**Kick-off: six-rotor inspection drone**

Power-line inspectors and forest services have asked us for an electric hexacopter that films structures and woodland and can speak to people on the ground. They buy from our catalogue, fly from a van and do their own repairs. We plan 150 a year.

**Flight**
- Payload 5 kg, including a stabilised camera and a loudspeaker. Customers also hang sensors of their own, in positions we can't foresee.
- Ready to fly with camera and loudspeaker: 14.2 kg. With full payload it must stay below the 25 kg limit of its approval class.
- Hover for 21 minutes on 2.2 kW with a fifth of the charge left.
- Full thrust at least 1.6 times the greatest take-off weight, for gusts.
- Camera aim from straight down to 25° above the horizon, and 140° to either side.

**Size**
- Spinning rotors within a 2,100 mm circle, for small clearings.
- Stowed upright in a van within a 1,050 mm circle and 600 mm height, without tools and with the propellers left on.
- Camera at least 130 mm clear of the ground, for stubble.

**Must fit**
- Our customers' packs, used as a pair in series: 22.2 V, 22 Ah, 206 × 91 × 65 mm, 2.5 kg each.

**Conditions**
- Light rain, dust, −10 to 40 °C.
- Landings on one side first, at twice the full weight.

**Cost**
- Catalogue price 16,000 euros, so parts and labour should stay under 7,000. Tooling has to pay back at this volume.

We have the usual small aircraft-equipment shop: machining, sheet work, composites, bonding, wiring and test. Regular suppliers cover castings, forgings, mouldings, rubber, extrusions, printed parts, springs, finishing, circuit boards, and catalogue motors and electronics.

**Design reasoning**

**What six rotors must lift**

The packs weigh 5 kg and the payload another 5 kg, so I plan for about 20 kg at take-off. That is 196 N, or 33 N a rotor in hover. A thrust ratio of 1.6 asks 52 N a rotor.

Bigger propellers hover on less power, so I try the 2,100 mm circle at its limit first. A 660 mm propeller puts the motors 720 mm from the centre. They would have to fold somewhere, and that longer arm breaks the stowed circle, as shown below. I settle on 559 mm (22 inch) propellers with motors at 650 mm. Neighbouring tips pass 91 mm apart and the swept circle is 1,859 mm.

Each propeller sits directly on an outrunner motor. A gearbox would add mass and wear. At 0.056 N m/A, 15 A gives 0.84 N m, which I estimate lifts 32 N at 3,600 rpm. At 30 A and 5,000 rpm it is 32 × (5,000/3,600)², a little over 61 N. So 61 N is the load for everything outboard, and full-payload hover uses all of the motor's continuous torque.

**Where to break the arm**

Arms that swing sideways by 90° at the frame's edge, 178 mm out, leave the pod ends √(178² + 532²) = 561 mm from the centre. That is a 1,122 mm circle, too big, and swinging on to 105° barely gets it under 1,050 mm. Folding down at the same place drives the motors into the ground. So each arm breaks part-way, 360 mm out, and its outer part hangs down. The hinge is 385 mm above the floor and the pod reaches 350 mm past it, which leaves 35 mm. With 660 mm propellers the hinge would have to move out to 430 mm, and the folded circle would grow to about 1,060 mm.

The hinge lies 24.5 mm below the arm's axis. Thrust then presses the joint faces together: 61 N × 0.29 m = 17.7 N m, over some 45 mm from pin to upper rib, is about 390 N. Besides its own clamping force, the latch sees only the arm's weight and landing shocks. A sprung hook clicks shut, and a knurled screw through its tail clamps the faces and bars the tail from being pressed. No tool is needed. A disc spring on the 6 mm stainless pin gives about 1.5 N m of friction against 2.5 N m of arm weight, so friction slows a released arm but doesn't hold it up.

The propellers fold too. Their blades turn on posts of an aluminium hub and are laid back along the arm. At full speed a 34 g blade pulls 0.034 × 524² × 0.12 = 1.1 kN, 7.1 mm above the middle of the hub's flange. A plate over the posts could share that, but it holds them only by friction. I make the flange 5 mm thick, so that it bears the pull alone: 80 MPa of bending plus 9 of tension, against some 275 at yield in 6061-T6. Its fatigue life at the sharp corner beside the boss has still to be worked out.

The cable runs inside the arm, out of reach of branches. An 8 mm sheath over a sharp rim would kink at the fold, so a 24 mm radius on each side of the joint turns it by 45°. Folding asks 23 mm of extra length. The sheath is set to two turns in each tube, and the two coils hold 33 mm. They draw the cable back as the arm rises.

**Tubes, plates and the price**

Carbon/epoxy is the obvious choice for tubes and plates. For the two rails and the twelve flat panels and plates in each aircraft, the cost aim sends me to stock phenolic laminate, sawn or routed. The eighteen tubes of arms, struts and skids are carbon. In the arms, laminate would be strong enough: a 30 × 27 mm tube sees 61 × 458 = 27.9 N m at the root socket's mouth, or 31 MPa, against roughly 100 MPa. It would be too soft. At 7 GPa the motor rises by up to 61 × 458³ / (3 × 7,000 × 13,700) = 20 mm at full thrust, a little less for the stiff metal joints, and with 0.9 kg at its end the arm swings at about 9 Hz, too near the motions that the flight controller corrects. A 30 × 28 mm carbon tube, at some 70 GPa, brings that to 3 mm and about 24 Hz, and is lighter.

Two 2.5 mm hexagonal plates, 45 mm apart, hold the six root blocks. The arm's moment becomes a pull and a push of about 630 N in the planes of the plates, shared by four M3 screws in each.

Root blocks, knuckles and pods are milled from 6061. A die-cast pod would be cheaper by the piece, but 900 a year is thin for its tool. Milling asks for pocket corners that a cutter can reach, so their radius is 6.5 mm or more. The pod also takes heat from the speed controller on its ceiling. Red and black pods are one part in two anodised colours, to show the pilot which way the nose points.

Moulds are kept for shapes that repeat: blades, the clear pod covers and the skid tees. The housing is ASA, vacuum-formed over one tool. Gimbal arms, camera shells and fan grilles are sintered nylon, with no tool at all.

**Below the plates**

The packs lie side by side under the centre, 132 mm wide. There is 13 mm above them, so each lifts over an 8 mm stop and slides out forward under the nose. Two cinch straps hold them down.

Because customers' sensors can sit anywhere, a fixed bolt pattern loses to two 12 mm rails with sliding clamps. Camera and loudspeaker hang on the same rails, fore and aft. The gimbal has three direct-drive motors of 0.03 N m. Even if its whole 0.28 kg were 5 mm out of balance, that is 0.014 N m. It hangs on four silicone balls: 3.2 N/mm under 0.28 kg gives 17 Hz, well below the rotors' 60 Hz.

Struts of 20 × 18 mm splay by 22° to skids 500 mm apart. Their sockets are screwed from below into webs between the plates, so a leg comes off from outside.

**Power and wiring**

The packs in series give 44.4 V and 977 Wh. A distribution board between the plates has a 40 A fuse for each arm. A main fuse that fails stops every rotor, and unplugging a pack isolates the aircraft without one. But a short ahead of the arm fuses could start a fire before anyone reaches the plugs, and the packs' own protection boards may not break the voltage of two in series. So a 250 A fuse is the link between the packs, well above the 150 A or so of full thrust. It lies across the two battery sockets, and the upper plate has to come off to change it. Its breaking capacity must still be checked against the current that two full packs drive into a short. A regulator board feeds the flight controller by two separate 5 V supplies, and radio and gimbal have a converter each. The rotor motors are bought as bare stators and magnet rings, and the gimbal's motors complete. Controllers, radio, satellite receiver and camera block are bought too.

**Building and mending it**

Motors are built first, then pods, then whole arms, with tubes bonded and pinned in a jig. The lower plate takes its board, posts and legs. Arms and panels follow, and the upper plate closes the frame. Deck, antennas and housing go on top, rails and payload below, propellers last. Eight screws open a pod. A whole arm comes out only after the housing and the avionics deck are off: the housing covers some of its screws, and the deck covers the hatch to its cable's plug. That is the price of a closed frame.

**What is met and what is not**

- **Payload 5 kg:** missed. Lift is sufficient, but hover then uses all the continuous torque, and a payload off the centre asks more than that of the nearest rotors. Motor temperature is to be tested. The motors need more continuous torque, worked out for 5 kg at the rails' ends, and their added weight has to be reckoned into the hover time, which has no reserve. The model below doesn't have these stronger motors yet, and it can't be released without them.
- **14.2 kg ready to fly:** missed. Six arms at 0.97 kg outboard of the fold and 10.0 kg for the rest make about 15.8 kg. The packs are fixed, so 1.6 kg would have to come out of the other 11, and I see no cheap way to do that. Would the buyer accept 15.8 kg and what stronger motors add, as long as the 25 kg limit and the 21 minutes are kept?
- **25 kg limit:** met, at about 19.7 kg.
- **21 minutes on 2.2 kW:** with full payload missed on paper, by a little, and to be tested. Six shafts at 0.85 N m and 377 rad/s take 1.92 kW. At an assumed 87% efficiency that is 2.21 kW, and 0.8 × 977 Wh lasts 21 minutes, with no reserve. The electronics' 13 W or more and the stronger motors' weight come on top, so the airframe must get lighter or the propellers more efficient before release.
- **Thrust ratio 1.6:** 366/193 = 1.9 on estimated thrust; to be confirmed on a stand.
- **Camera aim:** met in travel, 90° down to 30° up and 165° to either side, though the front rotors come into the picture when it looks up, and skids and struts when it looks to the side or rear. That stays open: would the buyer accept such pictures, or must the gimbal hang lower and further forward, on longer legs and rails?
- **Rotor circle:** met, 1,859 mm.
- **Stowing:** met, about 920 mm across and 523 mm high to the antennas, by hand. The laid-back blades then stand above their motors, and a free rotor would turn over until they strike the floor. So a hook-and-loop strap, 20 × 350 mm, is closed round both blades and the outer tube before the arm is folded. Six red ones are to come in the box, and the pilot's checklist has them off before arming. They aren't in the model yet.
- **Camera clearance 130 mm:** met, about 150 mm with the camera rolled to its limit.
- **Packs:** they fit, with 1 mm of play between the stops.
- **Rain, dust and temperature:** to be tested. Housing and pods have gaskets and the fans have mesh, but the motors are open and rely on varnished windings.
- **Landing on one skid at twice the weight:** shown on paper for the tubes only. The skid stands on foam sleeves at its ends, so each end takes 193 N some 146 mm beyond the tee: about 170 MPa in a 16 × 14 mm tube, more than laminate bears. Each strut takes 193 N at 134 mm, or 96 MPa of bending plus 3 of compression, which would leave laminate no margin either. So both are carbon tube, which bears roughly 400 MPa, at a higher price. The nylon tees, the leg screws and the laminate plates must be calculated for the same load.
- **Cost:** not costed. Stock laminate, one pod for both colours and few moulds serve it; the carbon tubes work against it. Parts and labour must be added up against the 7,000 euros, and the tools spread over 150 aircraft a year, before any mould is ordered.

The arms still worry me a little, since each has a joint part-way. The flight controller's tuning must be proved with them.

design.py (build123d, millimetres) builds the pieces and their assembly, and ends with product, the parts list, where each made piece names the folder of its shop programs. Its other words: bodies: what moves as one, the first standing still; joins: how the copies of a body hold; joints: a tree, each at 0 in the pose drawn; stops: copies that meet at the end of a range; springs: their two ends; cables: drawn only; order: each copy with the way it comes from, and how far; show: about six seconds of the product at work; carries: the load of its use; yearly: how many are made in a year; spec: the ratings, loads, sizes and flows of such a product; drives: what moves each axis; tools: tool points with their payload; balances: it walks, flies, swims or balances; tolerances: datums, sizes and fits that matter, by piece. Part 1 of 4:

FILE: design.py
"""Industrial hexacopter with folding arms, a camera gimbal and a loudspeaker. The nose points to -y."""

import functools
import math

from build123d import *


# Layout
MOTOR_R, FOLD_R, ARM_Z = 650, 360, 410
ARMS, RED_ARMS = range(6), (4, 5)
BLADE_ANGLES = (-8, -5, 17, 93, 123, 16)

# Threads: clearance hole and tap drill; tapped length and drilled depth of a blind M3
CLEAR = {2.5: 2.9, 3: 3.4, 4: 4.5}
CORE = {2.5: 2.05, 3: 2.5, 4: 3.3}
M3_TAP, M3_DRILL = 7, 9
LEAD_IN, EDGE = 0.5, 0.3
DOWEL_D, DOWEL_HOLE = 3, 2.98
GASKET_T, GASKET_GAP, GASKET_PLAY, COVER_STOP = 1.5, 1, 0.4, 5.4  # closed-cell foam, squeezed by a third down to hard stops at the screws
WASHERS = {3: (7, 3.2, 0.5), 4: (9, 4.3, 0.8), 5: (10, 5.3, 1), 6: (12, 6.4, 1.6)}  # ISO 7089
WASHER_T, SINK_D = WASHERS[4][2], 6.9  # the countersink of an ISO 10642 M3

# Arm tubes and their bonded sockets
TUBE_D, TUBE_BORE, GLUE_GAP = 30, 28, 0.2
SLEEVE_D, SOCKET_D, WIRE_WAY = 36, TUBE_D + GLUE_GAP, 25
TUBE_PIN = 20  # cross pin from each tube end
LOOM_D, LOOM_Z, LOOM_TURNS, BUNG_TIGHT = 8, -6, 2, 0.4  # each arm's sheathed cable passes under the cross pins

# Centre frame
PLATE_T, PLATE_GAP, PLATE_FLAT, PLATE_CORNER = 2.5, 45, 165, 178
TOP_Z = PLATE_GAP / 2 + PLATE_T
PANEL_R, PANEL_L, PANEL_T, TAB_X, TAB_L, TAB_PLAY = 158, 137.2, 1.5, 30, 14, 0.3
PILLAR_R, PILLAR_X, PILLAR_D = 151, 54, 6
HATCH = (124, 150, 25)  # wiring hatch of the upper plate
GROMMET_HOLE, GROMMET_LIP, GROMMET_T = 10, 13, 1.2
OUTLETS, OUTLET_SLOT, OUTLET_STEP, OUTLET_Y = 5, (40, 8), 16, 128  # the cooling air leaves under the tail
CHANNEL_R, CHANNEL_W, COAX_D = 132, 5, 1.8  # the antenna leads lie under the gasket, bedded in silicone
OUTLET_MESH = (84, 48)
PAYLOAD_HOLES, PAYLOAD_THREAD, PAYLOAD_STUD, PAYLOAD_MOUTH = ((102, -96), (-102, 96)), 16, 10, -13  # M12 panel sockets, held by M16 x 1.5
COUPLING_D, COUPLING_IN, COUPLING_L = 12, 8, 38
WHIP_AT, WHIP_HOLE = (122, 78), 6.5
BUTTON_HOLE, FPV_SCREW_X = 7.2, 15
LEAD_HOLE, COAX_HOLE = 13, 10  # they pass a module's plug and an SMA plug

# Root block: x from the tube's seat
ROOT_R, ROOT_BACK, ROOT_W, ROOT_COLLAR = 140, 4, 38, 52
ROOT_FRONT = PLATE_CORNER - ROOT_R
ROOT_SCREWS = [(x, y) for x in (1, 33) for y in (-15, 15)]
ROOT_WINDOW_X, ROOT_WINDOW = 17, (22, 27, 4.5)

# Fold: x from the joint face
KNUCKLE_L, KNUCKLE_FLOOR, BLEND_R = 45, 5, 4.5
HINGE_Z, LUG_R, HINGE_D, FOLD_ANGLE = -24.5, 6, 6, 90
FORK_W, FORK_GAP, FORK_L, FORK_ROOF, FORK_CORNER = 30, 16, 16, -17.5, 2.5
TONGUE_W, TONGUE_L, TONGUE_HOLE, HEEL, HEEL_X = 14.4, 12, HINGE_D - 0.03, 6.5, 2
BUSH_D, BUSH_L, BUSH_FLANGE, BUSH_FLANGE_T, BUSH_TIGHT, BUSH_PLAY = 8, 6.8, 12, 1, 0.06, 0.1  # pressing it in closes its bore by the interference
# A disc spring presses the bushes' flanges with 660 N: 1.5 N m of friction, against 2.5 N m of the level arm's weight
PIN_GRIP, PIN_HEAD, PIN_HEAD_T, PIN_TAIL = FORK_W + 2 * BUSH_FLANGE_T, 12, 2, 11
DISC_D, DISC_BORE, DISC_T, DISC_H = 12.5, 6.2, 0.7, 0.78  # DIN 2093 A 12.5, 1 high when free
EAR_W, EAR_TOP, CATCH_L, CATCH_TOP = 18, 28.5, 6, 22.5
LATCH_X, LATCH_Z, LATCH_W, LATCH_PLAY, LATCH_ANGLE = -10, 24.5, 10, 0.3, 13
LATCH_TOP, LATCH_TAIL, TAIL_T, LATCH_HEEL, LATCH_FOOT, FOOT_PLAY, HOOK_TIP, LATCH_HOLE = 7.5, 30, 6, 5, 8, 0.5, -5, 3.03
LOCK_X, LOCK_L, LOCK_HEAD, LOCK_TURN, LOCK_OFF = -22, 16, (12, 4), 5 * 360, 22 * 360  # five turns free the latch
SPRING_X, SPRING_D, SPRING_WIRE, SPRING_COILS, SPRING_FREE = -30, 6.5, 0.8, 5, 14
SEAT_D, SEAT_Z, SPRING_L, RIM_R = 7, 17, 12, 2
# On each side of the fold a bell mouth turns the cable by half the fold's angle: a guide ring in the tube begins it, the knuckle's floor ends it
FLARE_R, THROAT_D, THROAT_X = 3 * LOOM_D, 16, 17.5
FLARE_CENTRE, THROAT_LOOM_Z = THROAT_D / 2 + FLARE_R, (LOOM_D - THROAT_D) / 2
GUIDE_PLAY, GUIDE_RIM_R, KNUCKLE_PIN_Z = 0.3, 0.5, 2  # the knuckles' cross pins stand clear above the cable
GUIDE_D, GUIDE_L, GUIDE_THROAT = TUBE_BORE - GUIDE_PLAY, TUBE_PIN - DOWEL_D / 2 - GUIDE_PLAY, THROAT_X - KNUCKLE_FLOOR

# Motor pod: x from the rotor's axis
POD_PLAN = ((-56, 21), (-30, 34), (30, 34), (60, 22))
POD_TOP, POD_BOTTOM, POD_WALL, POD_DECK, POD_CORNER, POD_EDGE = 18, -20, 2.5, 4, 10, 1.5
POD_MOUTH, POD_SEAT, POD_BULKHEAD, CLAMP_BORE, POCKET_R = -94, -50, -46, TUBE_D + 0.1, 6.5
CLAMP_W, CLAMP_TOP, CLAMP_Z, CLAMP_SCREWS, SLIT, SLIT_END = 16, 25.5, 21.5, (-87, -67), 2.5, -60
COVER_SCREWS = [(x, s * y) for x, y in ((-51, 17), (-27, 29), (27, 29), (54, 18)) for s in (-1, 1)]  # one at each corner, so that the gasket is squeezed all round
COVER_BOSS, COVER_T = 9, 2
ESC, ESC_X, ESC_EAR, ESC_EAR_T, PAD_T = (60, 36, 17), 15, 23, 2, 0.5
LAMP, LAMP_X, LAMP_SCREW_Y, LAMP_BOSS, LAMP_LIFT, LAMP_PILOT = (26, 40), 22, 15.5, 4.6, 6, 1.8
BOARD_T, BOARD_HOLE = 1.6, 3.2

# Motor, size 6215: z from the pod's top
BELL_D, RING_BORE, RING_Z, STACK_D, STACK_BORE, STACK_Z, AIR_GAP = 70, 67, (5, 28), 62, 38, (8, 23), 0.3
SLOTS, POLES, END_TURN = 24, 28, 3.5
BASE_D, BASE_T, BASE_HUB, BASE_NECK, BASE_TOP, PILOT_D, PILOT_L = 64, 3, 42, 24, 27, 22, 1.5
BASE_PCD, BASE_TAP, BASE_DRILL, BASE_LIGHT, PHASE_R, PHASE_HOLE = 30, 7.5, 10.5, 6, 26.5, 8
BEARING_BORE, BEARING_D, BEARING_W, BEARING_SHOULDER = 8, 19, 6, 16.5
BEARING_Z, BEARING_SEAT = (4, BASE_TOP - BEARING_W), BEARING_D - 0.01
BELL_LIP, BELL_LIP_BORE, BELL_FLOOR, BELL_RIM, BELL_WEB, BELL_TOP, BELL_HUB = 24, 63, 29, 31, 33, 36, 28
VENTS, VENT_R, VENT_W, VENT_ARC, BELL_PLAY = 6, 23.5, 11, 22, 0.03
SHAFT_HEAD, SHAFT_HEAD_L, SHAFT_PLAY, SHAFT_TIGHT, SHAFT_TAP, SHAFT_DRILL = 10, 5, 0.04, 0.03, 8, 11
JOURNAL_D, SHAFT_END, RACE_GAP = BEARING_BORE - 0.01, BEARING_Z[0] + 0.3, BEARING_Z[1] - BEARING_Z[0] - BEARING_W
SPACER_D, SPACER_BORE, KEEPER_BORE, KEEPER_T = 11, BEARING_BORE + 0.1, 4.2, 1.5
RACE_BAND = 0.02  # plus or minus, on each bearing shoulder and on the sleeve's length
SPIGOT_D, BASE_LIGHT_L, PILOT_HOLE, PILOT_DEPTH, MOTOR_SINK = STACK_BORE - 0.06, 20, PILOT_D + 0.05, PILOT_L + 0.3, 9.2

# Folding propeller, 22 x 9.5 inch: chord, blade angle and thickness at even steps from the cuff to the tip
PROP_R, PROP_PCD, PROP_PLATE_T, PROP_EDGE, CAMBER = 279.5, 20, 2, 0.9, 0.03
PIVOT_R, PIVOT_D, PIVOT_PLAY, CUFF_W, CUFF_T, HUB_T, HUB_BOSS = 26, 8, 0.05, 24, 6, 5, 13.5
WAVE_D, WAVE_BORE, WAVE_T, WAVE_GAP, WAVE_SEAT = 16, 11.3, 0.25, 1.6, (11, 1.2)  # a preload spring for 16 mm bearings, on a step of its post
HUB_H = HUB_T + WAVE_GAP + CUFF_T
BLADE = ((23, 0, 5.4), (39, 17, 4.8), (49, 21, 4.3), (49, 19, 4), (45, 16, 3.7), (41, 14, 3.4),
         (37, 12.5, 3), (33, 11, 2.7), (27, 10, 2.3), (20, 9, 2), (9, 8, 1.5))
AIRFOIL = ((0, 0), (0.05, 0.52), (0.15, 0.87), (0.32, 1), (0.55, 0.84), (0.8, 0.42), (1, 0))

# Housing: each facet is (bearing, distance, lean from upright, height at that distance), mirrored in x
HOUSING_WALL, HOUSING_SHEET, HOUSING_H, FLANGE_FLAT, FLANGE_CORNER = 2, 2.6, 68, 163, 167
CHEEK = (-55, 148, 8, 0)
CABIN = ((0, 114, 10, 0), (-90, 156, 6, 0), CHEEK, (90, 144, 9, 0), (45, 152, 12, 0), (0, 0, 90, HOUSING_H), (0, 100, 66, 58))
SKIRT = ((0, 156, 20, 0), (30, 144, 20, 0), (-30, 144, 20, 0), (90, 72, 20, 0), (-90, 72, 20, 0), (0, 112, 80, 22))
CABIN_EDGE, SKIRT_EDGE = 7, 4
CROWN, CROWN_Y, CROWN_H, CROWN_LEAN, CROWN_THIN = (100, 214, 20), -21, 3, 60, 0.2  # the raised middle of the roof, where the sheet thins by a fifth
GRILLE, GRILLE_AT, FAN_SIZE, FAN_T, FAN_PITCH, FAN_HOLE = (56, 58, 2.5), (-4, 32.5), 40, 10, 32, 37
MESH_T = 0.5  # keeps rain and dust out of the fans
FAN_Z = -HOUSING_WALL - MESH_T
COMPASS_Y, COMPASS_D, COMPASS_H, COMPASS_SCREW_X = 110, 34, 16, 11
MAST_R, MAST_H, MAST_T, MAST_FOOT, MAST_WEB, MAST_TIP = 212, 30, 2, 168, 181, 28
ANTENNA_D, ANTENNA_H, ANTENNA_SCREW = 27, 58, 9.5

# Avionics
DECK, DECK_Y, DECK_LIFT, DECK_POSTS = (170, 190), 20, 12, [(x, y) for x in (-72, 72) for y in (-62, 44)]
DECK_Z = TOP_Z + DECK_LIFT + PLATE_T
DECK_SLOTS = ((0, -60, 110, 14), (0, 52, 126, 14))
AUTOPILOT, AUTOPILOT_PADS, DAMPER = (46, 70, 20), [(x, y) for x in (-15, 15) for y in (-26, 26)], (12, 12, 5)
MODULE, MODULE_X, MODULE_SCREW_Y, PLUG, SMA_D, SMA_L = (40, 60, 16), 58, 22, (11, 5, 3), 6.35, 8
REGULATOR, REGULATOR_Y, REGULATOR_HOLES, BOARD_LIFT = (160, 54), 87, [(x, y) for x in (-75, 75) for y in (-22, 22)], 5
PDB_FLAT, PDB_HOLE_R, PDB_HOLES, PDB_T = 80, 82, (30, 150, 210, 330), 2
PDB_Z = -PLATE_GAP / 2 + BOARD_LIFT
OUTLET_R, SIGNAL_AT, MAIN_PAD, MAIN_HOLE = 64, (70, 15), (8, -73), 4.4
PDB_PORTS = {"autopilot": (0, -22), "stop": (2, 8), "feed A": (-13, 26), "feed B": (13, 26), "lamps": (0, 56)}
REGULATOR_PORTS = {"feed A": (-73, 0), "feed B": (73, 0), "left fan": (-66, -22), "lamps": (-56, -22), "loudspeaker": (-44, -22),
                   "5 V A": (-26, -22), "5 V B": (0, -22), "radio": (26, -22), "gimbal": (50, -22), "right fan": (66, -22)}
LAMP_PORT, BUS_VOLTS = (-6, 0), 44.4
SOCKET_AT, SOCKET_BODY, SOCKET_FLANGE, SOCKET_SCREW_X, SOCKET_PITCH, PLUG_L = (27, -132), (30, 15), (46, 17, 6), 19, 13, 22
PLUG_NOSE, CONTACT_D, CONTACT_L, SOCKET_MOUTH = (26, 11, 8), 8, 6.5, -PLATE_T - 1
FUSE_AT, FUSE, FUSE_FOOT = (0, SOCKET_AT[1]), (50, 14, 12), (7, 14, SOCKET_FLANGE[2])

# Landing gear
TRACK, SKID_L, SKID_D, SKID_BORE, FOAM_D, FOAM_L, FOAM_BORE = 500, 550, 16, 14, 28, 125, 15
STRUT_D, STRUT_BORE, STRUT_Y, SPLAY = 20, 18, 45, 22
SKID_Z = FOAM_D / 2
LEG_L = (ARM_Z - TOP_Z - SKID_Z) / math.cos(math.radians(SPLAY))
LEG_X = TRACK / 2 - LEG_L * math.sin(math.radians(SPLAY))
LEG_PAD, LEG_PAD_L, LEG_WAIST, LEG_EAR_T, LEG_BOSS, LEG_SEAT, LEG_MOUTH = (32, 46, 4), 16, 26, 6, 25, 10, 42
WEB_FOOT, WEB_TOP, WEB_T, WEB_Y, WEB_SCREW_X, WEB_HOLE, WEB_TAP, WEB_DRILL = 28, 8, 8, 17.5, 10, (12, 20), 9, 11
LEG_SCREWS = [(x, y) for x in (-WEB_SCREW_X, WEB_SCREW_X) for y in (-WEB_Y, WEB_Y)]
TEE_WALL, TEE_L, TEE_H, TEE_SEAT, TEE_GAP, TEE_SCREW, TEE_WEB, TEE_BOSS, TEE_BOSS_L, TEE_PILOT = 2.5, 42, 40, 10.5, 0.3, (16.5, 14.5), 3, 6.5, 11, 2.4
TEE_BOLT, TEE_BOLT_Z, TEE_BOLT_SEAT = 24, 12, 8
STRUT_L = round(LEG_L - LEG_SEAT - TEE_SEAT, 1)

# Battery bay and payload rails
PACK, PACK_GAP = (65, 206, 91), 2
RAIL_X, RAIL_Z, RAIL_D, RAIL_BORE, RAIL_Y = 77.5, -120, 12, 10, (-155, 172)
GRIP_H, GRIP_T, GRIP_SCREW, GRIP_END, GRIP_BORE = 18, 10, 11.5, 17, RAIL_D + 0.1
BOLT_X, TRAY_Z = RAIL_X + GRIP_SCREW, RAIL_Z - GRIP_H / 2
POST_Y, POST_D, POST_TAP, POST_DRILL = 85, 8, 11, 14
POST_L = -TOP_Z - RAIL_Z - GRIP_H / 2
STOP, STOP_SCREW_X, STOP_EDGE, PACK_PLAY = (80, 10, 8), 30, 1.5, 1  # one at each end; a pack is lifted over the front one
TRAY_W, TRAY_L = 2 * PACK[0] + PACK_GAP, PACK[1] + PACK_PLAY + 2 * STOP[1]
STRAP_Y, STRAP_W, STRAP_T, STRAP_LAP, BUCKLE = 50, 20, 1.5, 70, (4, 26, 10)
CARRIER_Y, HORN_Y = (-147, -122), 160
GRIP_Y = (-POST_Y, POST_Y, *CARRIER_Y, HORN_Y)

# Gimbal: from the point where its three axes cross
GIMBAL_Y, GIMBAL_DROP, GIMBAL_REACH, GIMBAL_ARM_T, GIMBAL_ARM_W, GIMBAL_WALL = -170, 56, 46, 6, 20, 2.5
CAMERA_X = 11  # the camera balances the pitch motor about the roll axis
SERVO_D, SERVO_L, SERVO_BASE, SERVO_PCD, SERVO_BORE = 35, 15, 4.5, 20, 8
ISOLATOR_D, ISOLATOR_L, ISOLATOR_NECK, ISOLATOR_LIP, ISOLATORS = 14, 12, 7, (9, 2), [(x, y) for x in (-25, 25) for y in (-20, 20)]
TETHER_X, TETHER_D, TETHER_HOLE, TETHER_HEAD, TETHER_PLAY = 26, 6, 9, (12, 2), 2.5
TETHER_L = ISOLATOR_L + PLATE_T + TETHER_PLAY
GIMBAL_Z = TRAY_Z - 2 * PLATE_T - ISOLATOR_L - SERVO_L - GIMBAL_DROP
CAMERA_D, CAMERA_HALF, CAMERA_SEAM, CAMERA_EDGE, CAMERA_WALL, CAMERA_SCREW_Z = 56, 24, 15, 8, 2, 21
LENS_D, LENS_Y, GLASS_D, GLASS_T, SENSOR, SENSOR_SCREW_Y = 30, -32, 25, 1.5, (28, 32, 28), 9
STEERING, STEERING_AT, STEERING_SCREW_X = (36, 28, 8), (56, -134.5), 12

# Loudspeaker: z along its axis from the back wall
HORN_BACK, HORN_TILT, HORN_L, HORN_CAN, HORN_CAN_L, HORN_MOUTH, HORN_WALL = (0, -25, -5), 20, 100, 66, 42, 114, 1.2
YOKE_T, YOKE_EAR, YOKE_SEAT, DRIVER_D, DRIVER_L, DRIVER_PCD = PLATE_T, 16, 52, 58, 36, 40

UP, DOWN = (Align.CENTER, Align.CENTER, Align.MIN), (Align.CENTER, Align.CENTER, Align.MAX)
SIDES = (-1, 1)
ABOVE, BELOW, OUT, IN, LEFT, RIGHT = (0, 0, 1), (0, 0, -1), (1, 0, 0), (-1, 0, 0), (0, 1, 0), (0, -1, 0)


def polar(r, angle):
    return r * math.cos(math.radians(angle)), r * math.sin(math.radians(angle))


def ring_of(d, count, start=0):
    return [polar(d / 2, start + 360 * k / count) for k in range(count)]


def mirrored(points):
    """A whole outline from its half on the +y side."""
    return [(x, -y) for x, y in points] + list(points)[::-1]


def turned(*points):
    """The half section (r, z) of a round piece."""
    with BuildSketch(Plane.XZ) as section:
        Polygon(*points, align=None)
    return section.sketch


def drilled(d, depth):
    """A blind hole from z = 0 downward, with the drill's point."""
    with BuildPart() as hole:
        revolve(turned((0, 0), (0, -depth - d / 2 * math.tan(math.radians(20))), (d / 2, -depth), (d / 2, 0)), Axis.Z)
    return hole.part


def tapped(d, length, depth):
    """A blind tapped hole from z = 0 downward."""
    with BuildPart() as hole:
        add(drilled(CORE[d], depth))
        Cylinder(d / 2, length, align=DOWN)
    return hole.part


def socket(d, depth):
    """A tube's socket from z = 0 downward, with its lead-in."""
    with BuildPart() as room:
        revolve(turned((0, 0), (0, -depth), (d / 2, -depth), (d / 2, -LEAD_IN), (d / 2 + LEAD_IN, 0)), Axis.Z)
    return room.part


def facing(origin, normal):
    return Plane(origin, z_dir=normal).location


def tube(d, bore, length, pins=()):
    """Along z from 0, with cross holes along y at (x, z)."""
    with BuildPart() as piece:
        with BuildSketch():
            Circle(d / 2)
            Circle(bore / 2, mode=Mode.SUBTRACT)
        extrude(amount=length)
        for x, z in pins:
            with Locations((x, 0, z)):
                Cylinder(DOWEL_D / 2, d, rotation=(90, 0, 0), mode=Mode.SUBTRACT)
    return piece.part


# ---------------------------------------------------------------- centre frame

def hexagon(flat, corner, radius):
    with BuildSketch() as outline:
        RegularPolygon(flat, 6, major_radius=False)
        RegularPolygon(corner, 6, major_radius=False, rotation=30, mode=Mode.INTERSECT)
        fillet(outline.vertices(), radius)
    return outline.sketch


def on_plate(places):
    return [(p.position.X, p.position.Y) for p in places]


ROOT_HOLES = on_plate(Rot(0, 0, 60 * k) * Pos(ROOT_R + x, y) for k in ARMS for x, y in ROOT_SCREWS)
PILLARS = on_plate(Rot(0, 0, a) * Pos(PILLAR_R, s * PILLAR_X) for a in range(30, 360, 60) for s in SIDES)
LEG_HOLES = [(s * (LEG_X + x), t * STRUT_Y + y) for s in SIDES for t in SIDES for x, y in LEG_SCREWS]
WEBS = [(s * LEG_X, t * STRUT_Y + u * WEB_Y) for s in SIDES for t in SIDES for u in SIDES]
POSTS = [(s * BOLT_X, t * POST_Y) for s in SIDES for t in SIDES]
PDB_POSTS = [polar(PDB_HOLE_R, a) for a in PDB_HOLES]
SOCKETS = [(s * SOCKET_AT[0], SOCKET_AT[1]) for s in SIDES]
SOCKET_HOLES = [*[(x + s * SOCKET_SCREW_X, y) for x, y in SOCKETS for s in SIDES], FUSE_AT]
WHIPS = [(s * WHIP_AT[0], WHIP_AT[1]) for s in SIDES]


def frame_plate():
    """What both centre plates have: the outline, the root and pillar holes, the panels' slots."""
    with BuildSketch() as plate:
        add(hexagon(PLATE_FLAT, PLATE_CORNER, 4))
        with Locations(*ROOT_HOLES, *PILLARS):
            Circle(CLEAR[3] / 2, mode=Mode.SUBTRACT)
        with PolarLocations(PANEL_R, 6, 30), Locations((0, -TAB_X), (0, TAB_X)):
            SlotCenterToCenter(TAB_L, PANEL_T + TAB_PLAY, rotation=90, mode=Mode.SUBTRACT)
    return plate.sketch


def make_lower_plate():
    with BuildPart() as plate:
        extrude(frame_plate(), PLATE_T)
        with Locations(*PDB_POSTS, *SOCKET_HOLES):
            Hole(CLEAR[3] / 2)
        with Locations(*POSTS, *LEG_HOLES):
            Hole(CLEAR[4] / 2)
        with Locations(*WHIPS):
            Hole(WHIP_HOLE / 2)
        with Locations(*PAYLOAD_HOLES):
            Hole(PAYLOAD_THREAD / 2 + 0.1)
        with BuildSketch(), Locations(*SOCKETS):
            RectangleRounded(SOCKET_BODY[0] + 0.4, SOCKET_BODY[1] + 0.4, 2.2)
        extrude(amount=PLATE_T, mode=Mode.SUBTRACT)
        with BuildSketch(), Locations((0, OUTLET_Y)), GridLocations(OUTLET_STEP, 0, OUTLETS, 1):
            SlotOverall(*OUTLET_SLOT, rotation=90)
        extrude(amount=PLATE_T, mode=Mode.SUBTRACT)
    return plate.part


def make_upper_plate():
    with BuildPart() as plate:
        extrude(frame_plate(), PLATE_T)
        with BuildSketch():
            RectangleRounded(*HATCH)
            with PolarLocations(PLATE_CORNER, 2):
                SlotOverall(2 * (PLATE_CORNER - CHANNEL_R), CHANNEL_W)
        extrude(amount=PLATE_T, mode=Mode.SUBTRACT)
        with Locations(*DECK_POSTS):
            Hole(CLEAR[3] / 2)
        with Locations(*WEBS):
            Hole(CLEAR[4] / 2)
    return plate.part


def panel(*holes):
    """A wall between two root blocks, bedded in silicone all round; its tabs have reliefs at their roots."""
    height, relief = PLATE_GAP - 0.1, 1
    with BuildPart() as wall:
        with BuildSketch():
            Rectangle(PANEL_L, height)
            with Locations((-TAB_X, 0), (TAB_X, 0)):
                Rectangle(TAB_L, height + 2 * PLATE_T - 0.4)
                with GridLocations(TAB_L + 2 * relief, height, 2, 2):
                    Circle(relief, mode=Mode.SUBTRACT)
            for x, d in holes:
                with Locations((x, 0)):
                    Circle(d / 2, mode=Mode.SUBTRACT)
        extrude(amount=PANEL_T)
    return wall.part


def make_side_panel():
    return panel()


def make_nose_panel():
    return panel((0, LEAD_HOLE), (-FPV_SCREW_X, CLEAR[3]), (FPV_SCREW_X, CLEAR[3]))


def make_tail_panel():
    return panel((0, BUTTON_HOLE))


def pillar(d, length, thread, tap, depth):
    with BuildPart() as post:
        Cylinder(d / 2, length, align=UP)
        chamfer(post.edges().filter_by(GeomType.CIRCLE), 0.3)
        with Locations(Pos(0, 0, length), Rot(180, 0, 0)):
            add(tapped(thread, tap, depth), mode=Mode.SUBTRACT)
    return post.part


def make_frame_pillar():
    return pillar(PILLAR_D, PLATE_GAP, 3, M3_TAP + 1, M3_DRILL + 1)


def make_root_block():
    with BuildPart() as block:
        with BuildSketch(Plane.YZ.offset(-ROOT_BACK)):
            RectangleRounded(ROOT_W, PLATE_GAP, 1)
        extrude(amount=ROOT_BACK + ROOT_FRONT)
        with BuildSketch(Plane.YZ):
            Circle(SLEEVE_D / 2)
        extrude(amount=ROOT_COLLAR)
        with Locations(Plane.YZ.offset(ROOT_COLLAR)):
            add(socket(SOCKET_D, ROOT_COLLAR), mode=Mode.SUBTRACT)
            Hole(WIRE_WAY / 2)
        with BuildSketch(), Locations((ROOT_WINDOW_X, 0)):
            RectangleRounded(*ROOT_WINDOW)
        extrude(amount=PLATE_GAP / 2, both=True, mode=Mode.SUBTRACT)
        with Locations(Pos(0, 0, PLATE_GAP / 2), Pos(0, 0, -PLATE_GAP / 2) * Rot(180, 0, 0)), Locations(*ROOT_SCREWS):
            add(tapped(3, M3_TAP, M3_DRILL), mode=Mode.SUBTRACT)
        with Locations(Plane.XZ), Locations((TUBE_PIN, 0)):
            Hole(DOWEL_HOLE / 2)
    return block.part


def make_root_bung():
    """Shuts the wire way against water from the arm, and grips the cable, so that folding doesn't pull at its plugs"""
    with BuildPart() as bung:
        with BuildSketch():
            Circle((WIRE_WAY + BUNG_TIGHT) / 2)
            with Locations((-LOOM_Z, 0)):
                Circle(LOOM_D / 2, mode=Mode.SUBTRACT)
        extrude(amount=ROOT_BACK)
    return bung.part


def make_outlet_mesh():
    with BuildPart() as mesh:
        with BuildSketch():
            RectangleRounded(*OUTLET_MESH, 4)
        extrude(amount=MESH_T)
    return mesh.part


# ---------------------------------------------------------------- arm and fold

INNER_TUBE_L = FOLD_R - KNUCKLE_FLOOR - ROOT_R
OUTER_TUBE_L = MOTOR_R + POD_SEAT - FOLD_R - KNUCKLE_FLOOR
INNER_TUBE_PINS = [(0, TUBE_PIN), (-KNUCKLE_PIN_Z, INNER_TUBE_L - TUBE_PIN)]
OUTER_TUBE_PINS = [(-KNUCKLE_PIN_Z, TUBE_PIN), (0, OUTER_TUBE_L - TUBE_PIN)]


def make_inner_tube():
    return tube(TUBE_D, TUBE_BORE, INNER_TUBE_L, INNER_TUBE_PINS)


def make_outer_tube():
    return tube(TUBE_D, TUBE_BORE, OUTER_TUBE_L, OUTER_TUBE_PINS)


def ribbed_sleeve(x, *ribs):
    """The sleeve's section at x, with ribs (width, height of their crest) blended into it."""
    with BuildSketch(Plane.YZ.offset(x)) as section:
        Circle(SLEEVE_D / 2)
        for width, crest in ribs:
            with Locations((0, crest / 2)):
                Rectangle(width, abs(crest))
        if ribs:
            fillet([v for v in section.vertices() if abs(math.hypot(v.X, v.Y) - SLEEVE_D / 2) < 1e-4 and abs(v.Y) > 1], BLEND_R)
    return section.sketch


def wire_way():
    """Through a knuckle from its joint face at z = 0 downward; its mouth carries on the arc of the loom guide."""
    with BuildPart() as way:
        with BuildSketch(Plane.XZ) as half:
            Rectangle(SLEEVE_D / 2, KNUCKLE_FLOOR, align=(Align.MIN, Align.MAX))
            with Locations((FLARE_CENTRE, -THROAT_X)):
                Circle(FLARE_R, mode=Mode.SUBTRACT)
            Rectangle(WIRE_WAY / 2, KNUCKLE_L, align=(Align.MIN, Align.MAX))
            fillet(half.vertices().group_by(Axis.Y)[-2], RIM_R)
        revolve(axis=Axis.Z)
    return way.part


def make_loom_guide():
    """It lies in the tube's end, shut in between the knuckle's floor and the cross pin; its wide mouth, at z = 0, faces the fold"""
    with BuildPart() as guide:
        with BuildSketch(Plane.XZ) as half:
            Rectangle(GUIDE_D / 2, GUIDE_L, align=(Align.MIN, Align.MIN))
            with Locations((FLARE_CENTRE, GUIDE_THROAT)):
                Circle(FLARE_R, mode=Mode.INTERSECT)
            fillet(half.vertices().group_by(Axis.Y)[0].sort_by(Axis.X)[0], GUIDE_RIM_R)
            fillet(half.vertices().group_by(Axis.Y)[-1].sort_by(Axis.X)[0], RIM_R)
            chamfer(half.vertices().group_by(Axis.X)[-1], EDGE)
        revolve(axis=Axis.Z)
    return guide.part


def make_inner_knuckle():
    with BuildPart() as knuckle:
        extrude(ribbed_sleeve(0), -KNUCKLE_L)
        extrude(ribbed_sleeve(0, (FORK_W, HINGE_Z - LUG_R), (EAR_W, EAR_TOP)), -FORK_L)
        extrude(ribbed_sleeve(-HEEL, (FORK_W, HINGE_Z - TONGUE_L)), HEEL - FORK_L)
        with Locations((0, 0, HINGE_Z)):
            Cylinder(LUG_R, FORK_W, rotation=(90, 0, 0))
        # The floor of the fork stops the folded arm
        with BuildSketch(Plane.YZ.offset(-HEEL)), Locations((0, FORK_ROOF)):
            RectangleRounded(FORK_GAP, 4 * LUG_R, FORK_CORNER, align=(Align.CENTER, Align.MAX))
        extrude(amount=HEEL + LUG_R, mode=Mode.SUBTRACT)
        with Locations((-FORK_L / 2, 0, SLEEVE_D / 2)):
            Box(FORK_L, LATCH_W + LATCH_PLAY, EAR_TOP, align=UP, mode=Mode.SUBTRACT)
        with Locations((SPRING_X, 0, SEAT_Z), (LOCK_X, 0, SEAT_Z)):
            Cylinder(SEAT_D / 2, SPRING_L, align=UP, mode=Mode.SUBTRACT)
        with Locations(facing((-KNUCKLE_L, 0, 0), IN)):
            add(socket(SOCKET_D, KNUCKLE_L - KNUCKLE_FLOOR), mode=Mode.SUBTRACT)
        with Locations(Plane.YZ):
            add(wire_way(), mode=Mode.SUBTRACT)
        with Locations(Plane.XZ):
            with Locations((0, HINGE_Z)):
                Hole(BUSH_D / 2)
            with Locations((LATCH_X, LATCH_Z), (-KNUCKLE_FLOOR - TUBE_PIN, KNUCKLE_PIN_Z)):
                Hole(DOWEL_HOLE / 2)
    return knuckle.part


def make_outer_knuckle():
    with BuildPart() as knuckle:
        extrude(ribbed_sleeve(0), KNUCKLE_L)
        extrude(ribbed_sleeve(0, (EAR_W, CATCH_TOP)), CATCH_L)
        extrude(ribbed_sleeve(0, (TONGUE_W, HINGE_Z - LUG_R)), TONGUE_L)
        extrude(ribbed_sleeve(HEEL_X, (TONGUE_W, HINGE_Z - HEEL)), TONGUE_L - HEEL_X)
        with Locations((0, 0, HINGE_Z)):
            Cylinder(LUG_R, TONGUE_W, rotation=(90, 0, 0))
        with Locations(Plane.YZ.offset(KNUCKLE_L)):
            add(socket(SOCKET_D, KNUCKLE_L - KNUCKLE_FLOOR), mode=Mode.SUBTRACT)
        with Locations(facing((0, 0, 0), IN)):
            add(wire_way(), mode=Mode.SUBTRACT)
        with Locations(Plane.XZ):
            with Locations((0, HINGE_Z)):
                Hole(TONGUE_HOLE / 2)
            with Locations((KNUCKLE_FLOOR + TUBE_PIN, KNUCKLE_PIN_Z)):
                Hole(DOWEL_HOLE / 2)
    return knuckle.part


def make_hinge_pin():
    """Pressed into the tongue, it turns in the fork's bushes; its end is threaded M6."""
    r, end = HINGE_D / 2, PIN_GRIP + PIN_TAIL
    with BuildPart() as pin:
        revolve(turned((0, -PIN_HEAD_T), (PIN_HEAD / 2 - LEAD_IN, -PIN_HEAD_T), (PIN_HEAD / 2, LEAD_IN - PIN_HEAD_T), (PIN_HEAD / 2, 0),
                       (r, 0), (r, end - LEAD_IN), (r - LEAD_IN, end), (0, end)), Axis.Z)
    return pin.part


def make_hinge_bush():
    r, bore = (BUSH_D + BUSH_TIGHT) / 2, (HINGE_D + BUSH_PLAY) / 2
    with BuildPart() as bush:
        revolve(turned((bore, LEAD_IN - BUSH_FLANGE_T), (bore + LEAD_IN, -BUSH_FLANGE_T), (BUSH_FLANGE / 2, -BUSH_FLANGE_T), (BUSH_FLANGE / 2, 0), (r, 0),
                       (r, BUSH_L - 0.3), (r - 0.3, BUSH_L), (bore, BUSH_L)), Axis.Z)
    return bush.part


def make_disc_spring():
    with BuildPart() as disc:
        revolve(turned((DISC_D / 2, 0), (DISC_D / 2, DISC_T), (DISC_BORE / 2, DISC_H), (DISC_BORE / 2, DISC_H - DISC_T)), Axis.Z)
    return disc.part


def make_latch():
    """About its pivot. The hook bears below the pivot, so it draws the joint shut as it goes down; the heel stops it when open.

    The lock screw jacks the tail up, which clamps the joint faces with some 600 N and bars the tail from being pressed.
    """
    floor, hook, throat, tail = SLEEVE_D / 2 - LATCH_Z, CATCH_L - LATCH_X, CATCH_TOP + 1.5 - LATCH_Z, LATCH_TOP - TAIL_T
    toe = polar(-floor, -90 - LATCH_ANGLE)
    heel = tuple(a + b for a, b in zip(toe, polar(-LATCH_HEEL, -LATCH_ANGLE)))
    inside = ((LATCH_FOOT, throat), (hook, throat), (heel[0], tail))
    with BuildPart() as latch:
        with BuildSketch(Plane.XZ) as side:
            Polygon(heel, toe, (LATCH_FOOT, floor + FOOT_PLAY), *inside[:2], (hook, HOOK_TIP), (hook + 0.8, HOOK_TIP), (hook + 7, throat), (hook + 4, LATCH_TOP),
                    (-LATCH_TAIL + 1.5, LATCH_TOP), (-LATCH_TAIL, LATCH_TOP - 1.5), (-LATCH_TAIL, tail), inside[2], align=None)
            fillet([v for v in side.vertices() if any(math.dist((v.X, v.Y), p) < 1e-4 for p in inside)], 1.4)
            Circle(LATCH_HOLE / 2, mode=Mode.SUBTRACT)
        extrude(amount=LATCH_W / 2, both=True)
        with Locations((SPRING_X - LATCH_X, 0, SEAT_Z + SPRING_L - LATCH_Z)):
            Cylinder(SEAT_D / 2, SPRING_L, align=DOWN, mode=Mode.SUBTRACT)
        with Locations((LOCK_X - LATCH_X, 0)):
            Hole(2)
    return latch.part


def make_lock_screw():
    """Its tip is z = 0."""
    head, top = LOCK_HEAD[0] / 2, LOCK_L + LOCK_HEAD[1]
    with BuildPart() as screw:
        revolve(turned((0, 0), (1.5, 0), (2, LEAD_IN), (2, LOCK_L), (head, LOCK_L), (head, top - LEAD_IN), (head - LEAD_IN, top), (0, top)), Axis.Z)
        with BuildSketch(Plane.XY.offset(LOCK_L)), PolarLocations(head, 16):
            Rectangle(0.7, 0.7, rotation=45)
        extrude(amount=LOCK_HEAD[1], mode=Mode.SUBTRACT)
    return screw.part


def make_latch_spring():
    return tube(SPRING_D, SPRING_D - 2 * SPRING_WIRE, SPRING_L)


# ---------------------------------------------------------------- motor pod

def pod_outline():
    with BuildSketch() as plan:
        Polygon(*mirrored(POD_PLAN), align=None)
        fillet([v for v in plan.vertices() if v.X > POD_PLAN[0][0]], POD_CORNER)
    return plan.sketch


def pod_pocket(wall, boss, radius):
    """The room inside the pod's wall, round the bosses of the cover screws."""
    with BuildSketch() as room:
        add(pod_outline())
        offset(amount=-wall)
        split(bisect_by=Plane.YZ.offset(POD_BULKHEAD))
        with Locations(*COVER_SCREWS):
            Circle(boss / 2, mode=Mode.SUBTRACT)
        offset(amount=-radius)
        offset(amount=radius)
    return room.sketch


MOTOR_SCREWS = ring_of(BASE_PCD, 4, 45)
ESC_SCREWS = [(ESC_X, s * ESC_EAR) for s in SIDES]
LAMP_SCREWS = [(0, s * LAMP_SCREW_Y) for s in SIDES]
CEILING = POD_TOP - POD_DECK


def make_pod():
    """Silicone closes the wire way and the phase grommet round their leads"""
    back = POD_PLAN[0][0]
    with BuildPart() as pod:
        with BuildSketch(Plane.XY.offset(POD_BOTTOM)):
            add(pod_outline())
        extrude(amount=POD_TOP - POD_BOTTOM)
        chamfer([e for e in pod.edges().group_by(Axis.Z)[-1] if e.center().X > back + 1], POD_EDGE)
        extrude(ribbed_sleeve(POD_MOUTH, (CLAMP_W, CLAMP_TOP)), back - POD_MOUTH)
        with BuildSketch(Plane.XY.offset(POD_BOTTOM)):
            add(pod_pocket(POD_WALL, COVER_BOSS, POCKET_R))
        extrude(amount=CEILING - POD_BOTTOM, mode=Mode.SUBTRACT)
        with Locations(facing((POD_MOUTH, 0, 0), (-1, 0, 0))):
            add(socket(CLAMP_BORE, POD_SEAT - POD_MOUTH), mode=Mode.SUBTRACT)
            Cylinder(WIRE_WAY / 2, POD_BULKHEAD + POCKET_R - POD_MOUTH, align=DOWN, mode=Mode.SUBTRACT)
        # Slit clamp: the screws pass one ear and are threaded in the other
        with BuildSketch(), Locations((SLIT_END, 0)):
            Circle(SLIT / 2)
            Rectangle(SLIT_END - POD_MOUTH, SLIT, align=(Align.MAX, Align.CENTER))
        extrude(amount=CLAMP_TOP, mode=Mode.SUBTRACT)
        with Locations(Plane.XZ):
            with Locations(*[(x, CLAMP_Z) for x in CLAMP_SCREWS]):
                Cylinder(CLEAR[3] / 2, CLAMP_W, align=UP, mode=Mode.SUBTRACT)
                Cylinder(1.5, CLAMP_W, align=DOWN, mode=Mode.SUBTRACT)
            with Locations((POD_SEAT - TUBE_PIN, 0)):
                Hole(DOWEL_HOLE / 2)
        # Motor seat: pilot, four M4 on a 30 circle, and the way of the phase leads
        with Locations((0, 0, POD_TOP)):
            Cylinder(PILOT_HOLE / 2, PILOT_DEPTH, align=DOWN, mode=Mode.SUBTRACT)
        with Locations(Pos(0, 0, CEILING) * Rot(180, 0, 0)):
            with Locations(*MOTOR_SCREWS):
                Cone(2, MOTOR_SINK / 2, MOTOR_SINK / 2 - 2, align=DOWN, mode=Mode.SUBTRACT)
                Cylinder(CLEAR[4] / 2, POD_DECK, align=DOWN, mode=Mode.SUBTRACT)
            with Locations(*ESC_SCREWS):
                Cylinder(1.5, POD_DECK, align=DOWN, mode=Mode.SUBTRACT)
            with Locations((-PHASE_R, 0)):
                Cylinder(GROMMET_HOLE / 2, POD_DECK, align=DOWN, mode=Mode.SUBTRACT)
        with Locations(Pos(0, 0, POD_BOTTOM) * Rot(180, 0, 0)), Locations(*COVER_SCREWS):
            add(tapped(3, M3_TAP, M3_DRILL), mode=Mode.SUBTRACT)
    return pod.part


def make_pod_gasket():
    with BuildPart() as gasket:
        with BuildSketch():
            add(pod_outline())
            add(pod_pocket(4, 11, 5), mode=Mode.SUBTRACT)
            with Locations(*COVER_SCREWS):
                Circle((COVER_STOP + GASKET_PLAY) / 2, mode=Mode.SUBTRACT)
        extrude(amount=GASKET_T)
    return gasket.part


def make_pod_cover():
    """The lamp's window; its inner face is z = 0."""
    with BuildPart() as cover:
        extrude(pod_outline(), -COVER_T)
        chamfer(cover.edges().group_by(Axis.Z)[0], 0.8)
        with Locations(*COVER_SCREWS):
            Cone(COVER_STOP / 2, COVER_STOP / 2 - 0.05, GASKET_GAP, align=UP)
            Hole(CLEAR[3] / 2)
        with Locations((LAMP_X, 0)), Locations(*LAMP_SCREWS):
            Cone(LAMP_BOSS / 2 + 0.1, LAMP_BOSS / 2, LAMP_LIFT, align=UP)
            with Locations((0, 0, LAMP_LIFT)):
                Cone(LAMP_PILOT / 2 - 0.05, LAMP_PILOT / 2, LAMP_LIFT - 0.2, align=DOWN, mode=Mode.SUBTRACT)
    return cover.part


def board(size, holes, d):
    with BuildPart() as bare:
        with BuildSketch():
            RectangleRounded(*size, 2)
            with Locations(*holes):
                Circle(d / 2, mode=Mode.SUBTRACT)
        extrude(amount=BOARD_T)
    return bare.part


def make_lamp_board():
    return board(LAMP, LAMP_SCREWS, 2.7)


def make_speed_controller():
    """Its heat sink's face is z = 0."""
    with BuildPart() as esc:
        with BuildSketch():
            RectangleRounded(*ESC[:2], 3)
        extrude(amount=-ESC[2])
        with BuildSketch():
            SlotCenterToCenter(2 * ESC_EAR, 8, rotation=90)
            with Locations((0, -ESC_EAR), (0, ESC_EAR)):
                Circle(CLEAR[3] / 2, mode=Mode.SUBTRACT)
        extrude(amount=-ESC_EAR_T)
    return esc.part


def make_thermal_pad():
    with BuildPart() as pad:
        with BuildSketch():
            RectangleRounded(*ESC[:2], 3)
            SlotCenterToCenter(2 * ESC_EAR, 8, rotation=90)
            with Locations((0, -ESC_EAR), (0, ESC_EAR)):
                Circle(CLEAR[3] / 2, mode=Mode.SUBTRACT)
        extrude(amount=PAD_T)
    return pad.part


def make_sleeve_grommet(length):
    """Its flange lies under z = 0, and is bonded with silicone."""
    r, bore, lip = GROMMET_HOLE / 2 + 0.1, GROMMET_HOLE / 2 - 1.1, GROMMET_LIP / 2
    with BuildPart() as grommet:
        revolve(turned((bore, -GROMMET_T), (lip, -GROMMET_T), (lip, 0), (r, 0), (r, length), (bore, length)), Axis.Z)
    return grommet.part


# ---------------------------------------------------------------- motor and propeller

BASE_VENTS = ring_of(2 * PHASE_R, 6)
BASE_LIGHTS = ring_of(BASE_PCD - 1, 4)
PROP_SCREWS = ring_of(PROP_PCD, 4, 45)


def make_motor_base():
    seat, shoulder, spigot = BEARING_SEAT / 2, BEARING_SHOULDER / 2, SPIGOT_D / 2
    low, high, c = BEARING_Z[0] + BEARING_W, BEARING_Z[1], EDGE
    with BuildPart() as base:
        # Seats for two 698 bearings
        revolve(turned((seat + c, -PILOT_L), (PILOT_D / 2 - c, -PILOT_L), (PILOT_D / 2, c - PILOT_L), (PILOT_D / 2, 0), (BASE_D / 2, 0),
                       (BASE_D / 2, BASE_T - LEAD_IN), (BASE_D / 2 - LEAD_IN, BASE_T), (BASE_HUB / 2, BASE_T), (BASE_HUB / 2, STACK_Z[0]),
                       (spigot, STACK_Z[0]), (spigot, STACK_Z[1] - LEAD_IN), (spigot - LEAD_IN, STACK_Z[1]), (BASE_NECK / 2, STACK_Z[1]),
                       (BASE_NECK / 2, BASE_TOP), (seat + c, BASE_TOP), (seat, BASE_TOP - c), (seat, high), (shoulder, high),
                       (shoulder, low), (seat, low), (seat, c - PILOT_L)), Axis.Z)
        with Locations(*BASE_VENTS):
            Hole(PHASE_HOLE / 2)
        with Locations(Rot(180, 0, 0)):
            with Locations(*MOTOR_SCREWS):
                add(tapped(4, BASE_TAP, BASE_DRILL), mode=Mode.SUBTRACT)
            with Locations(*BASE_LIGHTS):
                add(drilled(BASE_LIGHT, BASE_LIGHT_L), mode=Mode.SUBTRACT)
    return base.part


def make_stator():
    height, yoke, shoe = STACK_Z[1] - STACK_Z[0], STACK_BORE / 2 + 2.5, STACK_D / 2 - 1.2
    with BuildPart() as stator:
        with BuildSketch(Plane.XY.offset(STACK_Z[0])):
            Circle(STACK_D / 2)
            Circle(shoe, mode=Mode.SUBTRACT)
            with PolarLocations(shoe, SLOTS, 180 / SLOTS):
                Rectangle(4, 1.6, mode=Mode.SUBTRACT)
            Circle(yoke)
            Circle(STACK_BORE / 2, mode=Mode.SUBTRACT)
        extrude(amount=height)
        # One coil on each tooth
        with BuildSketch(Plane.YZ.offset(yoke - 0.3), mode=Mode.PRIVATE) as coil, Locations((0, sum(STACK_Z) / 2)):
            SlotOverall(height + 2 * END_TURN, 5.2, rotation=90)
        wound = extrude(coil.sketch, shoe - yoke + 0.5, mode=Mode.PRIVATE)
        with PolarLocations(0, SLOTS):
            add(wound)
    return stator.part

def make_magnet_ring():
    inner = STACK_D / 2 + AIR_GAP
    with BuildPart() as ring:
        with Locations((0, 0, RING_Z[0])):
            add(tube(BELL_D, RING_BORE, RING_Z[1] - RING_Z[0]))
        with BuildSketch(Plane.XY.offset(STACK_Z[0])), PolarLocations(inner, POLES):
            Rectangle(RING_BORE / 2 - inner + 0.2, 5.8, align=(Align.MIN, Align.CENTER))
        extrude(amount=STACK_Z[1] - STACK_Z[0])
    return ring.part


def bell_vents():
    with BuildSketch() as vents, PolarLocations(0, VENTS):
        SlotArc(Edge.make_circle(VENT_R, start_angle=-VENT_ARC / 2, end_angle=VENT_ARC / 2), VENT_W)
    return vents.sketch


def make_bell():
    """With its magnet ring and shaft it is balanced to G 6.3, by putty inside its lip."""
    lip, bore = (RING_BORE - BELL_PLAY) / 2, BEARING_BORE / 2
    with BuildPart() as bell:
        revolve(turned((bore, BELL_FLOOR), (BELL_LIP_BORE / 2, BELL_FLOOR), (BELL_LIP_BORE / 2, BELL_LIP), (lip - 0.3, BELL_LIP), (lip, BELL_LIP + 0.3),
                       (lip, RING_Z[1]), (BELL_D / 2, RING_Z[1]), (BELL_D / 2, BELL_RIM - 1), (BELL_D / 2 - 1, BELL_RIM), (BELL_HUB / 2, BELL_WEB),
                       (BELL_HUB / 2, BELL_TOP), (bore + EDGE, BELL_TOP), (bore, BELL_TOP - EDGE)), Axis.Z)
        extrude(bell_vents(), BELL_TOP, mode=Mode.SUBTRACT)
        # Propeller seat: four M3 on a 20 circle
        with Locations(*PROP_SCREWS):
            Hole(1.5)
    return bell.part


def make_motor_shaft():
    """Its head is the propeller's pilot. It ends short, so that its screw clamps both inner rings, sleeve, spacer and bell against the head."""
    r, seat, head, top = JOURNAL_D / 2, (BEARING_BORE + SHAFT_TIGHT) / 2, (SHAFT_HEAD - SHAFT_PLAY) / 2, BELL_TOP + SHAFT_HEAD_L
    with BuildPart() as shaft:
        revolve(turned((0, SHAFT_END), (r - EDGE, SHAFT_END), (r, SHAFT_END + EDGE), (r, BELL_FLOOR), (seat, BELL_FLOOR + LEAD_IN), (seat, BELL_TOP),
                       (head, BELL_TOP), (head, top - LEAD_IN), (head - LEAD_IN, top), (0, top)), Axis.Z)
        with Locations(Pos(0, 0, SHAFT_END) * Rot(180, 0, 0)):
            add(tapped(4, SHAFT_TAP, SHAFT_DRILL), mode=Mode.SUBTRACT)
    return shaft.part


def make_bell_spacer():
    return tube(SPACER_D, SPACER_BORE, BELL_FLOOR - BASE_TOP)


def make_bearing_sleeve():
    """Its length is that between the base's shoulders, so that the shaft's screw puts no load on the balls."""
    return tube(SPACER_D, SPACER_BORE, RACE_GAP)


def make_thrust_washer():
    return tube(SPACER_D, KEEPER_BORE, KEEPER_T)


def blade_stations():
    """For each station its distance from the pivot and, from leading to trailing edge, (y, z of the mean line, thickness)."""
    stations = []
    for k, (chord, angle, thick) in enumerate(BLADE):
        across, rise = polar(chord, angle)
        lead, camber = (0.42, CAMBER * chord) if k else (0.5, 0)
        points = [((lead - u) * across, (lead - u) * rise + camber * (4 * u * (1 - u) - 0.7), PROP_EDGE + (thick - PROP_EDGE) * t) for u, t in AIRFOIL]
        stations.append((CUFF_W / 2 + (PROP_R - PIVOT_R - CUFF_W / 2) * k / (len(BLADE) - 1), points))
    return stations


def propeller_blade(hand):
    """About its pivot; hand 1 lifts when it turns anticlockwise. Blades are weighed and paired, and each propeller is balanced on its hub."""
    with BuildPart() as blade:
        for x, points in blade_stations():
            back, face = ([(hand * y, z + s * t / 2) for y, z, t in points] for s in (1, -1))
            with BuildSketch(Plane.YZ.offset(x)):
                with BuildLine():
                    Spline(*back)
                    Line(back[-1], face[-1])
                    Spline(*face[::-1])
                    Line(face[0], back[0])
                make_face()
        loft()
        with BuildSketch():
            Circle(CUFF_W / 2)
            Rectangle(CUFF_W / 2, CUFF_W, align=(Align.MIN, Align.CENTER))
        extrude(amount=CUFF_T / 2, both=True)
        Hole(PIVOT_D / 2)
    return blade.part


def make_propeller_blade_ccw():
    return propeller_blade(1)


def make_propeller_blade_cw():
    return propeller_blade(-1)


PIVOTS = [(s * PIVOT_R, 0) for s in SIDES]
# Folded either way, a corner of the cuff meets the hub's boss
BLADE_STOP = round(math.degrees(math.acos((HUB_BOSS - PIVOT_R) / math.hypot(CUFF_W / 2, CUFF_W / 2))) - 45, 1)


def make_propeller_hub():
    """The plate is screwed down on its boss and its two posts, so that the blades turn against their wave washers only.

    The plate grips the posts by friction alone, so the flange is thick enough to bear the blades' pull without it.
    """
    with BuildPart() as hub:
        with BuildSketch():
            SlotCenterToCenter(2 * PIVOT_R, CUFF_W)
        extrude(amount=HUB_T)
        Box(2 * HUB_BOSS, CUFF_W, HUB_H, align=UP)
        with Locations(*PIVOTS):
            Cylinder(WAVE_SEAT[0] / 2, HUB_T + WAVE_SEAT[1], align=UP)
            Cylinder((PIVOT_D - PIVOT_PLAY) / 2, HUB_H, align=UP)
            Hole(2)
        Hole(SHAFT_HEAD / 2)
        with Locations(*PROP_SCREWS):
            Hole(CLEAR[3] / 2)
    return hub.part


def make_wave_washer():
    """Three waves, as fitted. Its 45 N give a blade 0.17 N m of friction, against 0.04 N m of the blade's weight."""
    rise = (WAVE_GAP - WAVE_T) / 2
    rims = [Edge.make_spline([Vector(*polar(d / 2, a), rise + polar(rise, 3 * a)[0]) for a in range(0, 360, 15)], periodic=True) for d in (WAVE_BORE, WAVE_D)]
    with BuildPart() as washer:
        add(Solid.extrude(Face.make_surface_from_curves(*rims), (0, 0, WAVE_T)))
    return washer.part


def make_propeller_plate():
    with BuildPart() as plate:
        with BuildSketch():
            SlotCenterToCenter(2 * PIVOT_R, CUFF_W)
        extrude(amount=PROP_PLATE_T)
        with Locations(*PROP_SCREWS):
            Hole(CLEAR[3] / 2)
        with Locations(*PIVOTS):
            Hole(CLEAR[4] / 2)
    return plate.part


# ---------------------------------------------------------------- housing and avionics

def facet(bearing, distance, lean, height):
    level, rise = polar(1, lean)
    return Plane((*polar(distance, bearing), height), x_dir=(*polar(1, bearing + 90), 0), z_dir=(*polar(level, bearing), rise))


def faceted(facets, edge, inset):
    with BuildPart() as hull:
        Box(4 * PLATE_FLAT, 4 * PLATE_FLAT, 2 * HOUSING_H, align=UP)
        for bearing, *rest in facets:
            for turn in {bearing % 360, (180 - bearing) % 360}:
                split(bisect_by=facet(turn, *rest).offset(-inset), keep=Keep.BOTTOM)
        fillet([e for e in hull.edges() if e.center().Z > 1], edge - inset)
    return hull.part


@functools.cache
def housing_body(inset):
    with BuildPart() as hull:
        add(faceted(CABIN, CABIN_EDGE, inset))
        add(faceted(SKIRT, SKIRT_EDGE, inset))
        with BuildSketch(Plane.XY.offset(HOUSING_H - inset)), Locations((0, CROWN_Y)):
            less = inset * math.tan(math.radians(45 - CROWN_LEAN / 2))
            RectangleRounded(CROWN[0] - 2 * less, CROWN[1] - 2 * less, CROWN[2] - less)
        extrude(amount=CROWN_H + CROWN_THIN * inset, taper=CROWN_LEAN)
    return hull.part


CHEEKS = [facet(turn, *CHEEK[1:]).location * Pos(s * GRILLE_AT[0], GRILLE_AT[1]) for s, turn in zip(SIDES, (180 - CHEEK[0], CHEEK[0]))]
FAN_SCREWS = [(x * FAN_PITCH / 2, y * FAN_PITCH / 2) for x in SIDES for y in SIDES]
COMPASS_SCREWS = [(s * COMPASS_SCREW_X, COMPASS_Y) for s in SIDES]


def make_housing():
    with BuildPart() as housing:
        add(housing_body(0))
        extrude(hexagon(FLANGE_FLAT, FLANGE_CORNER, 8), HOUSING_WALL)
        add(housing_body(HOUSING_WALL), mode=Mode.SUBTRACT)
        with Locations(*PILLARS, *COMPASS_SCREWS):
            Hole(CLEAR[3] / 2)
        with Locations((0, COMPASS_Y)):
            Hole(LEAD_HOLE / 2)
        with Locations(*CHEEKS):
            Cylinder(FAN_HOLE / 2, 4 * HOUSING_WALL, mode=Mode.SUBTRACT)
            with Locations(*FAN_SCREWS):
                Cylinder(CLEAR[3] / 2, 4 * HOUSING_WALL, mode=Mode.SUBTRACT)
    return housing.part


def make_housing_gasket():
    with BuildPart() as gasket:
        with BuildSketch():
            add(hexagon(FLANGE_FLAT, FLANGE_CORNER, 8))
            add(hexagon(FLANGE_FLAT - 20, FLANGE_CORNER - 14, 8), mode=Mode.SUBTRACT)
            with Locations(*PILLARS):
                Circle((WASHERS[5][0] + GASKET_PLAY) / 2, mode=Mode.SUBTRACT)
        extrude(amount=GASKET_T)
    return gasket.part


def make_vent_grille():
    with BuildPart() as grille:
        with BuildSketch():
            RectangleRounded(*GRILLE[:2], 4)
        extrude(amount=GRILLE[2])
        chamfer(grille.edges().group_by(Axis.Z)[-1], 1.2)
        with BuildSketch():
            for r in (17, 12.5, 8):
                Circle(r + 1.5)
                Circle(r - 1.5, mode=Mode.SUBTRACT)
            with PolarLocations(0, 2, 45, 180):
                Rectangle(FAN_SIZE, 2, mode=Mode.SUBTRACT)
        extrude(amount=GRILLE[2], mode=Mode.SUBTRACT)
        with Locations(*FAN_SCREWS):
            Hole(CLEAR[3] / 2)
    return grille.part


def make_fan():
    with BuildPart() as fan:
        with BuildSketch():
            RectangleRounded(FAN_SIZE, FAN_SIZE, 3)
            Circle(FAN_HOLE / 2, mode=Mode.SUBTRACT)
            Circle(10)
            with PolarLocations(14, 7):
                Rectangle(12, 3, rotation=25)
            with Locations(*FAN_SCREWS):
                Circle(CLEAR[3] / 2, mode=Mode.SUBTRACT)
        extrude(amount=-FAN_T)
    return fan.part


def make_fan_mesh():
    with BuildPart() as mesh:
        with BuildSketch():
            RectangleRounded(FAN_SIZE, FAN_SIZE, 3)
            with Locations(*FAN_SCREWS):
                Circle(CLEAR[3] / 2, mode=Mode.SUBTRACT)
        extrude(amount=MESH_T)
    return mesh.part


def make_antenna_bracket():
    """A Z of sheet on the upper plate; x from the aircraft's centre."""
    with BuildPart() as bracket:
        with BuildSketch(Plane.XZ) as side:
            Polygon((MAST_FOOT, 0), (MAST_WEB + MAST_T, 0), (MAST_WEB + MAST_T, MAST_H - MAST_T), (MAST_R + MAST_TIP, MAST_H - MAST_T),
                    (MAST_R + MAST_TIP, MAST_H), (MAST_WEB, MAST_H), (MAST_WEB, MAST_T), (MAST_FOOT, MAST_T), align=None)
            for radius, corners in ((MAST_T, ((MAST_WEB, MAST_T), (MAST_WEB + MAST_T, MAST_H - MAST_T))), (2 * MAST_T, ((MAST_WEB + MAST_T, 0), (MAST_WEB, MAST_H)))):
                fillet([v for v in side.vertices() if any(math.dist((v.X, v.Y), p) < 1e-4 for p in corners)], radius)
        extrude(amount=ROOT_W / 2, both=True)
        with BuildSketch():
            add(bracket_plan())
        extrude(amount=MAST_H, mode=Mode.INTERSECT)
    return bracket.part


def bracket_plan():
    with BuildSketch() as plan:
        Polygon(*mirrored(((MAST_FOOT, ROOT_W / 2), (MAST_WEB + 4 * MAST_T, ROOT_W / 2), (MAST_R, MAST_TIP / 2))), align=None)
        with Locations((MAST_R, 0)):
            Circle(MAST_TIP / 2)
            Circle(COAX_HOLE / 2, mode=Mode.SUBTRACT)
            with Locations((0, -ANTENNA_SCREW), (0, ANTENNA_SCREW)):
                Circle(CLEAR[2.5] / 2, mode=Mode.SUBTRACT)
        with Locations(*[(ROOT_R + x, y) for x, y in ROOT_SCREWS[2:]]):
            Circle(CLEAR[3] / 2, mode=Mode.SUBTRACT)
    return plan.sketch


def puck(d, height, edge, screws, thread):
    """A round bought unit on z = 0, tapped from below."""
    with BuildPart() as unit:
        Cylinder(d / 2, height, align=UP)
        fillet(unit.edges().sort_by(Axis.Z)[-1], edge)
        with Locations(*screws):
            Cylinder(thread / 2, 6, align=UP, mode=Mode.SUBTRACT)
    return unit.part


def case(size, screws=(), thread=3):
    """A bought unit in a box on z = 0, tapped from below."""
    with BuildPart() as unit:
        with BuildSketch():
            RectangleRounded(*size[:2], min(4, size[0] / 5))
        extrude(amount=size[2])
        chamfer(unit.edges().group_by(Axis.Z)[-1], 1)
        if screws:
            with Locations(*screws):
                Cylinder(thread / 2, 6, align=UP, mode=Mode.SUBTRACT)
    return unit.part
